Hello all,

We ship diced 300 mm wafers to assembly houses, one at a time, each stuck on tape across a film frame. We need a shipping case for a single framed wafer, supplied with its frame: 20,000 sets a year.

The frame must suit SEMI G74 equipment: 400 mm outside, 380 mm over the flats, 350 mm bore, 1.5 mm thick, with two notches in one side, 86 and 76.2 mm either side of the centreline. The wafer is 0.775 mm thick and weighs 128 g. Nothing may touch its front, and we want at least 3 mm of air above it in the shut case. The frame must not rattle in transit.

Operators wear gloves. The frame should go in one way round only and lift out by its edge. We want no loose pieces besides the frame, and nothing that sheds. The case should open at a corner by hand with 10 to 30 N: less, and it opens in handling; more, and the wafer gets a jerk.

Ten full cases lie flat in a carton, in a space 480 by 500 mm and 320 mm high, and the bottom one carries the other nine. A full case may weigh 1.25 kg at most.

Cases are packed in cleanroom air and travel at -20 to 55 °C. We bag them, so they needn't be airtight, but they should keep dust out once the bag is off. Surfaces of the case need 10^4 to 10^9 ohms per square. A case should last ten trips, with wipes of dilute isopropanol. Frames are stripped, washed and used again for years, so they must stay flat.

Our plant and its suppliers cover injection and blow moulding, foam conversion, sheet forming, machining, die casting, presswork, heat treatment, welding and surface finishing.

Regards,
Wafer logistics

---

**What the case has to carry**

A G74 frame in steel has about 25,900 mm² of face. At 1.5 mm thick it weighs 0.30 kg. Wafer and tape add 0.14 kg, so a 1.25 kg full case leaves 0.81 kg for the case itself.

The wafer's front is out of bounds and its back is on tape. The steel ring is therefore the only part of the payload that the lid may press on, and the stack's weight must go through it or round it.

Ten cases in 320 mm leave 32 mm each, so a case taller than that must nest.

**One sheet, or a box of parts**

| Layout | Sized at the limits | Verdict |
|---|---|---|
| Two injection-moulded halves on a pin | About 0.48 m² of wall at 2 mm and 1.05 g/cm³ is 1.0 kg; full case 1.4 kg | Too heavy, and adds a pin |
| Formed tray and separate lid | Light enough | A loose lid to drop or mix up |
| Tray with foam pads | Pads would hold the frame | Foam sheds particles |
| One formed sheet: base, hinge and lid | 0.37 m² × 1.3 mm × 1.38 g/cm³ = 0.66 kg | Chosen |

Forming stretches the sheet over about 1.3 times its flat area, so 1.3 mm sheet leaves a mean wall of about 1 mm. A 1 mm sheet would leave 0.8 mm on average, and less at the rib corners.

**Seating the frame**

The pocket follows the frame's arcs and flats with 1.0 mm of play a side at the frame. Its wall has 3° of draft, which leads the frame down. A key about 6 mm deep enters the notch at 86 mm. Turned or flipped, the frame has no matching notch there and rides on the key.

The seat's flat top is about 365 mm across, inside its rounded edge. Outside it the pocket floor drops 3.5 mm, so the frame's rim overhangs by up to 17 mm with air beneath. Two wells, 32 mm wide and reaching 27 mm past the frame, let fingertips hook under that rim.

A disc about 304 mm across stands 0.5 mm above the seat and carries the tape under the whole wafer. Its 32 arc grooves stiffen it and reduce the area the tape can cling to.

**Clamping steel, not silicon**

A round bead in the lid presses on the frame. Its flat crest runs from 178.0 to 181.4 mm radius, outside the bore's 175 mm and directly over the seat. Undeflected, it would sit 0.6 mm below the frame's top face, so the thin sheet acts as the spring. I estimate 13 N of clamping against 4.3 N of frame, wafer and tape, so a jolt of about 3 g would lift the frame. A dropped carton can give 30 g, and a bead to match would push with 30 × 4.3 = 129 N, or 32 N at each corner, where the lid must open at 30 N or less. Instead a pad, outside the bags, must fill the carton above the top lid, so that no lid can lift off its frame. It is 40 mm thick, which is what the stack leaves of 320 mm, and a 380 mm hole keeps it off the lid's middle. Its firmness has still to be worked out: if the carton lands upside down, the pad has to stop ten cases at 30 g, 10 × 1.11 × 9.81 × 30 = 3.3 kN, yet at rest it should add little to the 98 N on the bottom case.

Sideways, at a friction of 0.3, the frame slides within its play at 0.3 × (13 + 17.3) / 4.3 = 2.1 g. The pad doesn't cure that: the pocket must hold the frame's edge more closely, in a way still to be worked out.

Inside the bead the lid's face is at 24 mm height. The wafer's front is at 15.9 mm, which leaves 8.1 mm of air.

**Stacking through the bead**

Stacked flat on top of each other, ten 37 mm cases need 370 mm and don't fit. Here the underside of the pocket's ring floor, 10 mm above the base, stands on the lid panel below, just outside the bead. The pitch is 37 - 10 = 27 mm, and ten cases take 9 × 27 + 37 = 280 mm.

The bottom case carries 9 × 1.11 kg × 9.81 = 98 N. It goes down the bead's wall into the frame and seat. A step in the lid, 0.4 mm above the deck, is a back-up stop that passes load to the skirt.

**A hinge that rolls**

The shut flanges lie 5.8 mm apart. A flat strip folded into that space bends to about 3.4 mm radius. Even at 0.65 mm thick it strains 0.325/3.4 = 9.6%, and PET yields near 4%.

So the hinge is formed as a ridge and channel: four arcs of 4 mm radius, 28.6 mm long in all. They share the 180° fold, and the tightest goes from 4 to 2.78 mm radius. The strain is 0.325 × (1/2.78 - 1/4) = 3.6%. The hinge is coined hot to 0.65 mm, because a 1 mm wall would reach 5.5%.

A full-width hinge, 388 mm long, would push back with about 2.7 N·m (2,800 MPa × 8.9 mm⁴ × 0.11/mm) and lift the lid's rear edge. A window leaves two 16 mm straps, which push with 0.22 N·m.

**Snaps that peel**

Eight lugs in the lid's wall sit in recesses in the skirt, two a side, including the hinge side. Each deepens toward the case's corner into a catch 6 mm long and 1.3 mm deep. Less play and draft, the overlap is about 1.05 mm.

The catch's flank is 45° to the pull. At a friction of 0.3 the release force is 1.86 times the wall's side force; a 30° flank gives only 1.06. The lid's front right corner is cut back 25 mm, so a thumb can hold the base while the lid peels and frees the lugs in turn.

Above the flanges the walls overlap by about 12 mm with 0.4 mm of play, which makes a dust labyrinth.

**Materials and processes**

| Piece | Material | Process | What it asks of the shape |
|---|---|---|---|
| Shell | PET, conductive grade: carbon-black skins on an unfilled core | Vacuum-formed lying open, hinge coined, outline and window routed, washed, folded | One gauge; 3° draft on the pocket, 5° on the skirt, 1° at its snaps, 12° on grooves, 25° on ribs; undercuts only at the catches |
| Film frame | Stainless steel 420 | Blanked and pierced in one stroke, hardened, ground flat, polished, passivated | Rounded notch corners |

20,000 a year is about 80 sets a working day, which suits one forming tool and one compound die. The die cuts about 2,350 mm of edge: × 1.5 mm × 520 MPa = 1.8 MN. The frame's narrowest web is 15 mm, ten thicknesses, so it blanks easily. A plastic frame of the same thickness would be some 80 times less stiff under the tape's pull. Hardening lets the steel spring back flat after handling.

The sheet and the steel strip are bought in. There are no screws, pins or pads.

**From sheet to carton**

1. Form, coin, rout, deburr and wash the shell; check its surface resistance; fold it.
2. Lower the frame into the pocket, notch to key.
3. Fold the lid down and press round the rim, never in the middle.
4. Label, bag and stack; pad the carton above the top lid.

**Check against the brief**

| Target | Verdict |
|---|---|
| 20,000 sets a year | Processes suit it; not costed |
| G74 frame | Met: standard sizes, 1.0 mm play a side |
| One way round | Met by the key |
| Lifts out by its edge | 3.5 mm of air under the rim; to be tested with gloves |
| 3 mm above the wafer | Not yet met: 8.1 mm at rest, but a thumb's 23 N closes it |
| No rattle | Not yet met: clamped, but a jolt above about 2 g slides the frame and one above about 3 g lifts it; to be tested in transit |
| No loose pieces, no shedding | First met; particles to be tested |
| Corner opens at 10 to 30 N | Not yet met: estimate 10 N, at the lower limit, and 5 N at worst |
| Carton 480 × 500 × 320 mm | Met: 428 × 437 mm, ten in 280 mm |
| Bottom case carries nine | Not yet shown: estimate 11 MPa in the base at rest, but a 30 g landing puts 30 × 98 N = 2.9 kN on the case; to be worked out, then tested |
| Full case 1.25 kg | Met: 1.11 kg |
| -20 to 55 °C | To be tested, the hinge above all when cold |
| Dust | To be tested |
| 10^4 to 10^9 ohms per square | To be tested on formed shells, where the skins are stretched |
| Ten trips, wipes | To be tested; hinge life is unproven |
| Frames stay flat | Hardened and ground; to be tested over repeated washing |

Weak spots, all still open:

- If the sheet is slippery and the catches form 0.2 mm short, a corner may open at 5 N. A full case is carried by its base. The catches must be deeper, to open near 20 N as drawn and still at 10 N then; that force, and whether they still leave the tool, have to be tested.
- About 23 N from a thumb in the middle of the lid would close the air gap over the wafer. The lid's middle needs taller ribs to withstand a hand's press; their height has to be worked out, within the room under the next case in a stack.
- In the bottom case of a stack, the support disc's edge may sink about 1 mm below the seat. The wafer's edge then hangs on its tape, so the disc must be stiffer there.
- Laid fully open, the lid's panel hangs about 27 mm below the base flange, so on a bench the lid touches down first and then lifts the base. Either the base needs a block under it or the lid a rest short of flat; the buyer has to be asked which.
- The hinge depends on the coining, and the catches on how sharply the sheet forms. Both need proving on the first shells.

Open points, not yet in the model that follows; all hold up its release:

- Firmness of the pad above the stack in the carton
- Catch depth
- Rib height in the lid
- Sideways hold on the frame
- Landing load on the bottom case, and whether the carton needs a pad below the stack too
- Stiffness of the support disc's edge
- Rest for the open lid, or a block under the base

design.py (build123d, millimetres) builds the pieces and their assembly, and ends with product, the parts list, where each made piece names the folder of its shop programs. Its other words: bodies: what moves as one, the first standing still; joints: a tree, each at 0 in the pose drawn; lifted: off the floor for this move; flexible: thin and springy; stops: copies that meet at the end of a range; order: each copy with the way it comes from, and how far; show: about six seconds of the product at work; comes_out: pulls right out; bends: pressed aside as the other moves; limbs: a latch, tab or flap that bends as part of its piece; carries: the load of its use; yearly: how many are made in a year; spec: the ratings, loads, sizes and flows of such a product.

FILE: design.py
"""Clamshell shipper for one 300 mm wafer on a film frame: one vacuum-formed sheet, and the frame in it."""
from functools import cache
from math import radians, tan

from build123d import *


# Film frame 300, SEMI G74
FRAME_D, FRAME_FLATS, FRAME_BORE, FRAME_T = 400, 380, 350, 1.5
NOTCH_X, NOTCH_R = -173, 1.5
KEY_NOTCH_Y, KEY_FLANKS = -86, (135, 270)
V_NOTCH_Y, V_FLANKS = 76.2, (120, 180)  # the standard's second notch

# Sheet and flanges
GRADE = "conductive PET, carbon-black skins on an unfilled core, 1e4 to 1e9 ohm/sq as formed"
SHEET = 1.3
WALL = 1  # mean wall after forming
DRAFT, SKIRT_DRAFT = 3, 5
BEND_R = 2
FLANGE, FRONT_R, REAR_R, PEEL_CUT = 428, 12, 48, 25

# Hinge: a formed ridge and channel between the flanges, which roll into a loop as the lid shuts
HINGE_L, NECK_R, OPENING, FLAT = 388, 6, 99, 180
HINGE_Y, HINGE_R, HINGE_TURNS = 209, 4, (40, -120, 165, -85)  # four arcs, 28.6 long in all
HINGE_T, LAND = 0.65, 1  # coined hot between tapered lands; strained 3.6% from flat to shut
STRAP_W, WINDOW_R = 16, 4  # a window leaves two straps; uncut, this sheet would spring the snaps

# Base: sizes of its upper face
DECK, DECK_R, DECK_Z, SEAT_Z = 414, 50, 25, 14.5
FRAME_PLAY, KEY_PLAY, POCKET_R = 0.8, 1.5, 3  # at the floor; the draft makes the play 1 at the frame
FLOOR_Z, SEAT_D, SEAT_SLOPE = 11, 368, 45  # the wells' floor runs round the seat, under the frame's rim
WELL_W, WELL_END, WELL_ANGLE = 32, 227, 135
DISC_D, DISC_RISE, DISC_SLOPE = 307, 0.5, 20
GROOVE_ROWS, GROOVE_W, GROOVE_GAP = (126, 96, 66, 36), 11, 10
GROOVE_R, GROOVE_DRAFT = 3.5, 12  # steeper grooves thin the sheet at their ends
GROOVE_DEPTH = 6  # in a stack they clear the ribs of the lid below by 5.5
ARCS, ARC_R = 8, 4.5

# Lid, shut: sizes of its inner face
LID_PLAY, LUG_PLAY = 0.4, 0.2
LEDGE_Z, LEDGE_W, PANEL_Z = DECK_Z + LID_PLAY, 6, 36  # the next case's pocket floor stands on the panel
BEAD_R, CREST_R, CREST_W = 187, 184, 7
PRELOAD = 0.6  # bead, seat and snaps together give this much when shut on the frame
CREST_Z = SEAT_Z + FRAME_T - PRELOAD
DISH_R, DISH_Z = 165, 24
CROWN_R, CROWN_RAMP, CROWN_RISE = 86, 4, 0.5
RIB_ROWS, RIB_W, RIB_GAP, RIB_DEPTH = (131, 95, 59), 19.5, 7.5, 4.5
RIB_R, RIB_DRAFT = 3, 25  # steeper ribs thin the sheet at their corners

# Snaps: lugs in the lid's wall sit in recesses in the skirt; both deepen into a catch toward the stiff corner
SNAP_PITCH, SNAP_Z, LUG_L, LUG_RAMP, RAMP_L, END_PLAY = 224, 17, 58, 30, 5, 1
LUG_DRAFT = 1  # only the catches are undercut
CATCH, CATCH_Z, CATCH_L, CATCH_FADE = 1.3, 14, 6, 18
CATCH_FLANK = 45  # a smooth S, this far from the pull at its steepest: it cams off the tool


def lean(height, angle):
    return height * tan(radians(angle))


def edges_at(part, z):
    return part.edges().filter_by(Plane.XY).filter_by_position(Axis.Z, z - 0.01, z + 0.01)


def notch(y, flanks, play=0):
    """Corners of a V in the frame's left edge, whose flanks leave the apex at these angles."""
    apex = Vector(NOTCH_X, y) + Vector(play, 0).rotate(Axis.Z, sum(flanks) / 2)
    return [apex, *(apex + Vector(FRAME_D / 4, 0).rotate(Axis.Z, a) for a in flanks)]


def make_film_frame():
    with BuildPart() as frame:
        with BuildSketch() as ring:
            Circle(FRAME_D / 2)
            Rectangle(FRAME_FLATS, FRAME_FLATS, mode=Mode.INTERSECT)
            Polygon(*notch(KEY_NOTCH_Y, KEY_FLANKS), align=None, mode=Mode.SUBTRACT)
            Polygon(*notch(V_NOTCH_Y, V_FLANKS), align=None, mode=Mode.SUBTRACT)
            fillet(ring.vertices(), NOTCH_R)
            Circle(FRAME_BORE / 2, mode=Mode.SUBTRACT)
        extrude(amount=FRAME_T)
    return frame.part


def drafted(outline, height, angle):
    """A block on the outline that narrows upward."""
    with BuildPart() as block:
        extrude(outline, height)
        draft(block.faces() - block.faces().filter_by(Plane.XY), Plane.XY, angle)
    return block.part


def arc_rows(rows, width, gap, height, radius, angle, grow):
    """Rings of arc-shaped ridges, each ring turned half a pitch from the last."""
    out = lean(grow, 45 - angle / 2)
    with BuildPart() as ridges:
        for k, r in enumerate(rows):
            with BuildSketch(mode=Mode.PRIVATE) as ring:
                Circle(r + width / 2 + out)
                Circle(r - width / 2 - out, mode=Mode.SUBTRACT)
                with PolarLocations(r, ARCS):
                    Rectangle(2 * width, gap - 2 * out, mode=Mode.SUBTRACT)
                fillet(ring.vertices(), ARC_R + out)
            ridge = drafted(ring.faces()[0], height, angle)
            with PolarLocations(0, ARCS, k * 180 / ARCS):
                add(ridge)
        fillet(edges_at(ridges, height), radius + grow)
    return ridges.part


def snaps(out, catch_z, length):
    """Two dents for each side of a skirt; out is how far they stand outside the base's recesses."""
    def face(z, depth=0):
        return DECK / 2 + out - lean(SNAP_Z + WALL, SKIRT_DRAFT) + lean(SNAP_Z - z, LUG_DRAFT) - depth, z

    half, ramp = length / 2 - lean(out, LUG_RAMP / 2), lean(RAMP_L, LUG_RAMP)
    start, end = SNAP_PITCH / 2 - half, SNAP_PITCH / 2 + half
    rise = lean(CATCH, 90 - CATCH_FLANK)
    with BuildPart() as pair:
        for y, run_out, depth in ((start - RAMP_L, ramp, 0), (start, 0, 0), (end - CATCH_L - CATCH_FADE, 0, 0),
                                  (end - CATCH_L, 0, CATCH), (end, 0, CATCH), (end + RAMP_L, ramp, CATCH)):
            with BuildSketch(Pos(run_out, y) * Plane.XZ.location):
                with BuildLine():
                    flank = Bezier(face(catch_z - rise, depth), face(catch_z, depth),
                                   face(catch_z), face(catch_z + rise))
                    Polyline(flank @ 1, face(DECK_Z), (FLANGE / 2, -2 * WALL), face(-2 * WALL, depth), flank @ 0)
                make_face()
        loft(ruled=True)
        mirror(about=Plane.XZ)
    with BuildPart() as dents:
        with PolarLocations(0, 4):
            add(pair.part)
    return dents.part


def skirt(flange_z, top_z, out, skin, dents):
    """A drafted square block on a flange; out is how far it stands outside the deck."""
    with BuildPart() as block:
        with BuildSketch(Plane.XY.offset(-WALL)):
            RectangleRounded(DECK + 2 * out, DECK + 2 * out, DECK_R + out)
        extrude(amount=top_z + WALL, taper=SKIRT_DRAFT)
        add(dents, mode=Mode.SUBTRACT)
        with BuildSketch(Plane.XY.offset(-WALL)):
            Rectangle(FLANGE, FLANGE)
        extrude(amount=flange_z + WALL)
        fillet([e for e in edges_at(block, flange_z) if e.length < DECK], BEND_R + WALL - skin)
        fillet(edges_at(block, top_z), BEND_R + skin)
    return block.part


@cache
def base_form(skin):
    """All that lies below the base's underside (skin 0) or its upper face (skin WALL)."""
    under = WALL - skin
    floor_z, seat_z = FLOOR_Z - under, SEAT_Z - under
    disc_z = seat_z + DISC_RISE
    with BuildPart() as base:
        add(skirt(skin, DECK_Z - under, -under, skin, snaps(-under, CATCH_Z, LUG_L + 2 * END_PLAY)))
        # pocket for the SEMI G74 frame, with a key for its notch and two finger wells
        with BuildSketch(mode=Mode.PRIVATE) as pocket:
            Circle(FRAME_D / 2 + FRAME_PLAY)
            Rectangle(FRAME_FLATS + 2 * FRAME_PLAY, FRAME_FLATS + 2 * FRAME_PLAY, mode=Mode.INTERSECT)
            Polygon(*notch(KEY_NOTCH_Y, KEY_FLANKS, KEY_PLAY), align=None, mode=Mode.SUBTRACT)
            SlotOverall(2 * WELL_END, WELL_W, rotation=WELL_ANGLE)
            fillet([v for v in pocket.vertices() if Vector(v).length < WELL_END - WELL_W / 2], POCKET_R)
            if under:
                offset(amount=under)
        add(Pos(Z=floor_z) * drafted(pocket.sketch, DECK_Z, -DRAFT), mode=Mode.SUBTRACT)
        fillet(base.faces().sort_by(Axis.Z)[-1].inner_wires()[0].edges(), BEND_R + skin)
        fillet(edges_at(base, floor_z), BEND_R + under)
        # seat that carries the frame under the lid's bead
        with BuildSketch(Plane.XY.offset(floor_z)):
            Circle(SEAT_D / 2 + lean(SEAT_Z - FLOOR_Z, 90 - SEAT_SLOPE) - lean(under, SEAT_SLOPE / 2))
        extrude(amount=SEAT_Z - FLOOR_Z, taper=90 - SEAT_SLOPE)
        fillet([e for e in edges_at(base, floor_z) if e.is_closed], BEND_R + under)
        fillet(edges_at(base, seat_z), BEND_R + skin)
        # grooved disc that carries the tape under the wafer
        with BuildSketch(Plane.XY.offset(seat_z)):
            Circle(DISC_D / 2 - lean(under, DISC_SLOPE / 2))
        extrude(amount=DISC_RISE, taper=90 - DISC_SLOPE)
        grooves = arc_rows(GROOVE_ROWS, GROOVE_W, GROOVE_GAP, GROOVE_DEPTH, GROOVE_R, GROOVE_DRAFT, under)
        add(Pos(Z=disc_z) * Rot(X=180) * grooves, mode=Mode.SUBTRACT)
        fillet([e for e in edges_at(base, disc_z) if not e.is_closed], BEND_R + skin)
    return base.part


def hinge_line(opening):
    """The middle of the sheet across the hinge, as (y, z): its arcs share the fold by their lengths."""
    share = (FLAT - opening) / sum(abs(turn) for turn in HINGE_TURNS)
    with BuildLine() as line:
        last = PolarLine((HINGE_Y, WALL / 2), LAND, 0)
        for turn in HINGE_TURNS:
            folded = turn + share * abs(turn)
            last = JernArc(last @ 1, last % 1, HINGE_R * turn / folded, folded)
        PolarLine(last @ 1, LAND, FLAT - opening)
    return line.wire()


def hinge_section(opening):
    line = hinge_line(opening)
    with BuildSketch() as section:
        trace(line.edges().filter_by(GeomType.CIRCLE), HINGE_T)
        with Locations(Location(line @ 0), Location(line @ 1, -opening)):
            Polygon((0, WALL / 2), (0, -WALL / 2), (LAND, -HINGE_T / 2), (LAND, HINGE_T / 2), align=None)
    return section.sketch


def lid_root(opening):
    return Plane.YZ.from_local_coords(hinge_line(opening) @ 1)


def lid_place(opening):
    """Takes the lid from shut to open."""
    return Pos(lid_root(opening)) * Rot(X=-opening) * Pos(-lid_root(0))


@cache
def lid_form(skin):
    """All that lies below the shut lid's inner face (skin 0) or its outer face (skin WALL)."""
    flange_z = lid_root(0).Z - WALL / 2 + skin
    ledge_z, panel_z, crest_z, dish_z = (z + skin for z in (LEDGE_Z, PANEL_Z, CREST_Z, DISH_Z))
    crown_z = dish_z + CROWN_RISE
    convex, concave = BEND_R + skin, BEND_R + WALL - skin
    with BuildPart() as lid:
        # the lugs have play all round, and sit higher by so much that only the catches' flanks touch
        lugs = snaps(LUG_PLAY + skin, CATCH_Z + lean(LUG_PLAY, 90 - CATCH_FLANK), LUG_L)
        add(skirt(flange_z, ledge_z, LID_PLAY + skin, skin, lugs))
        # step from the ledge up to the panel
        with BuildSketch(Plane.XY.offset(ledge_z)):
            out = LID_PLAY + skin - lean(LEDGE_Z, SKIRT_DRAFT) - LEDGE_W
            RectangleRounded(DECK + 2 * out, DECK + 2 * out, DECK_R + out)
        extrude(amount=PANEL_Z - LEDGE_Z, taper=DRAFT)
        fillet(lid.edges(Select.LAST).group_by(Axis.Z)[0], concave)
        fillet(edges_at(lid, panel_z), convex)
        # bead that clamps the frame, round a dish that clears the wafer
        gentle, steep = lean(skin, 18), lean(skin, 40)  # half the flanks' slopes, for an even wall
        with BuildSketch(Plane.XZ):
            with BuildLine():
                bead = FilletPolyline((0, crown_z), (CROWN_R, crown_z), (CROWN_R + CROWN_RAMP, dish_z),
                                      (DISH_R + gentle, dish_z), (CREST_R - CREST_W + gentle, crest_z),
                                      (CREST_R - steep, crest_z), (BEAD_R - steep, panel_z),
                                      radius=[CROWN_RAMP, CROWN_RAMP, convex, concave, concave])
                Polyline(bead @ 1, (0, panel_z), bead @ 0)
            make_face()
        revolve(axis=Axis.Z, mode=Mode.SUBTRACT)
        fillet([e for e in edges_at(lid, panel_z) if e.is_closed], convex)
        # stiffening ribs
        add(Pos(Z=dish_z) * arc_rows(RIB_ROWS, RIB_W, RIB_GAP, RIB_DEPTH, RIB_R, RIB_DRAFT, skin))
        fillet((edges_at(lid, dish_z) + edges_at(lid, crown_z)).filter_by(GeomType.LINE), concave)
    return lid.part


def flange_outline(root_y, peel_cut=0):
    """Trim line of one half, and of the hinge's straps that run on from its root."""
    with BuildSketch() as outline:
        Rectangle(FLANGE, FLANGE)
        fillet(outline.vertices().group_by(Axis.Y)[-1], REAR_R)
        fillet(outline.vertices().group_by(Axis.Y)[0].sort_by(Axis.X)[0], FRONT_R)
        corner = outline.vertices().group_by(Axis.Y)[0].sort_by(Axis.X)[-1]
        if peel_cut:
            chamfer(corner, peel_cut)
        else:
            fillet(corner, FRONT_R)
        Rectangle(HINGE_L, root_y + REAR_R, align=(Align.CENTER, Align.MIN))
        fillet(outline.vertices().group_by(Axis.Y)[-2], NECK_R)
        with Locations((0, root_y + FLANGE / 2)):
            RectangleRounded(HINGE_L - 2 * STRAP_W, FLANGE, WINDOW_R, mode=Mode.SUBTRACT)
    return outline.sketch


def half_shell(form, root_y, peel_cut):
    with BuildPart() as sheet:
        with BuildSketch():
            add(flange_outline(root_y, peel_cut))
            split(bisect_by=Plane.XZ.offset(-root_y))
        extrude(amount=2 * PANEL_Z, both=True)
        add(form(WALL), mode=Mode.INTERSECT)
        add(form(0), mode=Mode.SUBTRACT)
    return sheet.part


def base_place(opening):
    """Where the base stands while the lid lies as it was formed."""
    return lid_place(FLAT) * lid_place(opening).inverse()


def make_shell(opening=OPENING):
    """Lid, hinge and base in one sheet."""
    halves = (lid_place(FLAT), lid_form, lid_root(0).Y, PEEL_CUT), (base_place(opening), base_form, HINGE_Y, 0)
    with BuildPart() as shell:
        for place, _, *trim in halves:
            extrude(place * flange_outline(*trim), PANEL_Z, both=True)
        with BuildSketch(base_place(opening) * Plane.YZ.location):
            add(hinge_section(opening))
        extrude(amount=FLANGE / 2, both=True, mode=Mode.INTERSECT)
        add([place * half_shell(*half) for place, *half in halves])
    return shell.part


if __name__ == "__main__":
    assembly = Compound(children=[
        base_place(OPENING).inverse() * make_shell(),  # Shell-1
        Location((0, 0, SEAT_Z)) * make_film_frame(),  # Film frame-1
    ])

# The lid swings about the line that is equally far from its root when shut and when open.
SWING = lid_root(OPENING) - lid_root(0)
PIVOT = lid_root(0) + SWING / 2 + SWING.rotate(Axis.X, -90) / (2 * tan(radians(OPENING / 2)))
FOLD = (base_place(OPENING) * Pos(PIVOT)).position

product = {
    "name": "Single film frame wafer shipper, 300 mm",
    "yearly": 20000,
    "pieces": {
        "Shell": {"folder": "shell", "material": "PET", "finish": "black plastic", "flexible": True},
        "Film frame": {"folder": "film_frame", "material": "stainless steel 420", "finish": "polished stainless steel"},
    },
    "bodies": {"case": ["Shell-1"], "frame": ["Film frame-1"]},
    "joints": [{"name": "unload", "type": "slide", "on": "case", "moves": "frame", "at": [0, 0, SEAT_Z],
                "axis": [0, 0, 1], "range": [0, 80], "comes_out": True}],
    # The hinge is two straps that roll, and eight snaps in the same sheet hold the lid shut
    "limbs": [{"name": "lid", "of": "Shell-1", "box": [[-FLANGE, FOLD.Y, -PANEL_Z], [FLANGE, 2 * FLANGE, FOLD.Z]],
               "at": list(PIVOT), "axis": [1, 0, 0], "range": [OPENING - FLAT, OPENING], "lifted": True}],
    "stops": [{"joint": "unload", "at": 0, "between": ["Film frame-1", "Shell-1"]},
              {"joint": "lid", "at": OPENING, "between": ["lid", "Film frame-1"]}],
    "bends": [["lid", "Film frame-1"]],
    # Nine full cases stand on the shut lid's panel, round the bead, whose wall hands their weight down to the frame
    "carries": [{"on": ["Film frame-1"], "newtons": 100}],
    "order": [{"put": ["Shell-1"]}, {"put": ["Film frame-1"], "from": [0, 0, 1], "travel": 40}],
    "show": [{"move": {"unload": 80}, "seconds": 1}, {"move": {"unload": 0}, "seconds": 1},
             {"move": {"lid": OPENING}, "seconds": 1.5}, {"move": {"lid": OPENING}, "seconds": 1},
             {"move": {"lid": 0}, "seconds": 1.5}],
    "spec": {"wafer": 300, "sheet": GRADE, "range_c": [-20, 55], "grams": 970, "size": [FLANGE, None, None],
             "mates": [["Film frame-1", "film frame 300"],
                       ["Shell-1", "frame slots 300", [0, 0, SEAT_Z], [0, 0, 1]]]},
}
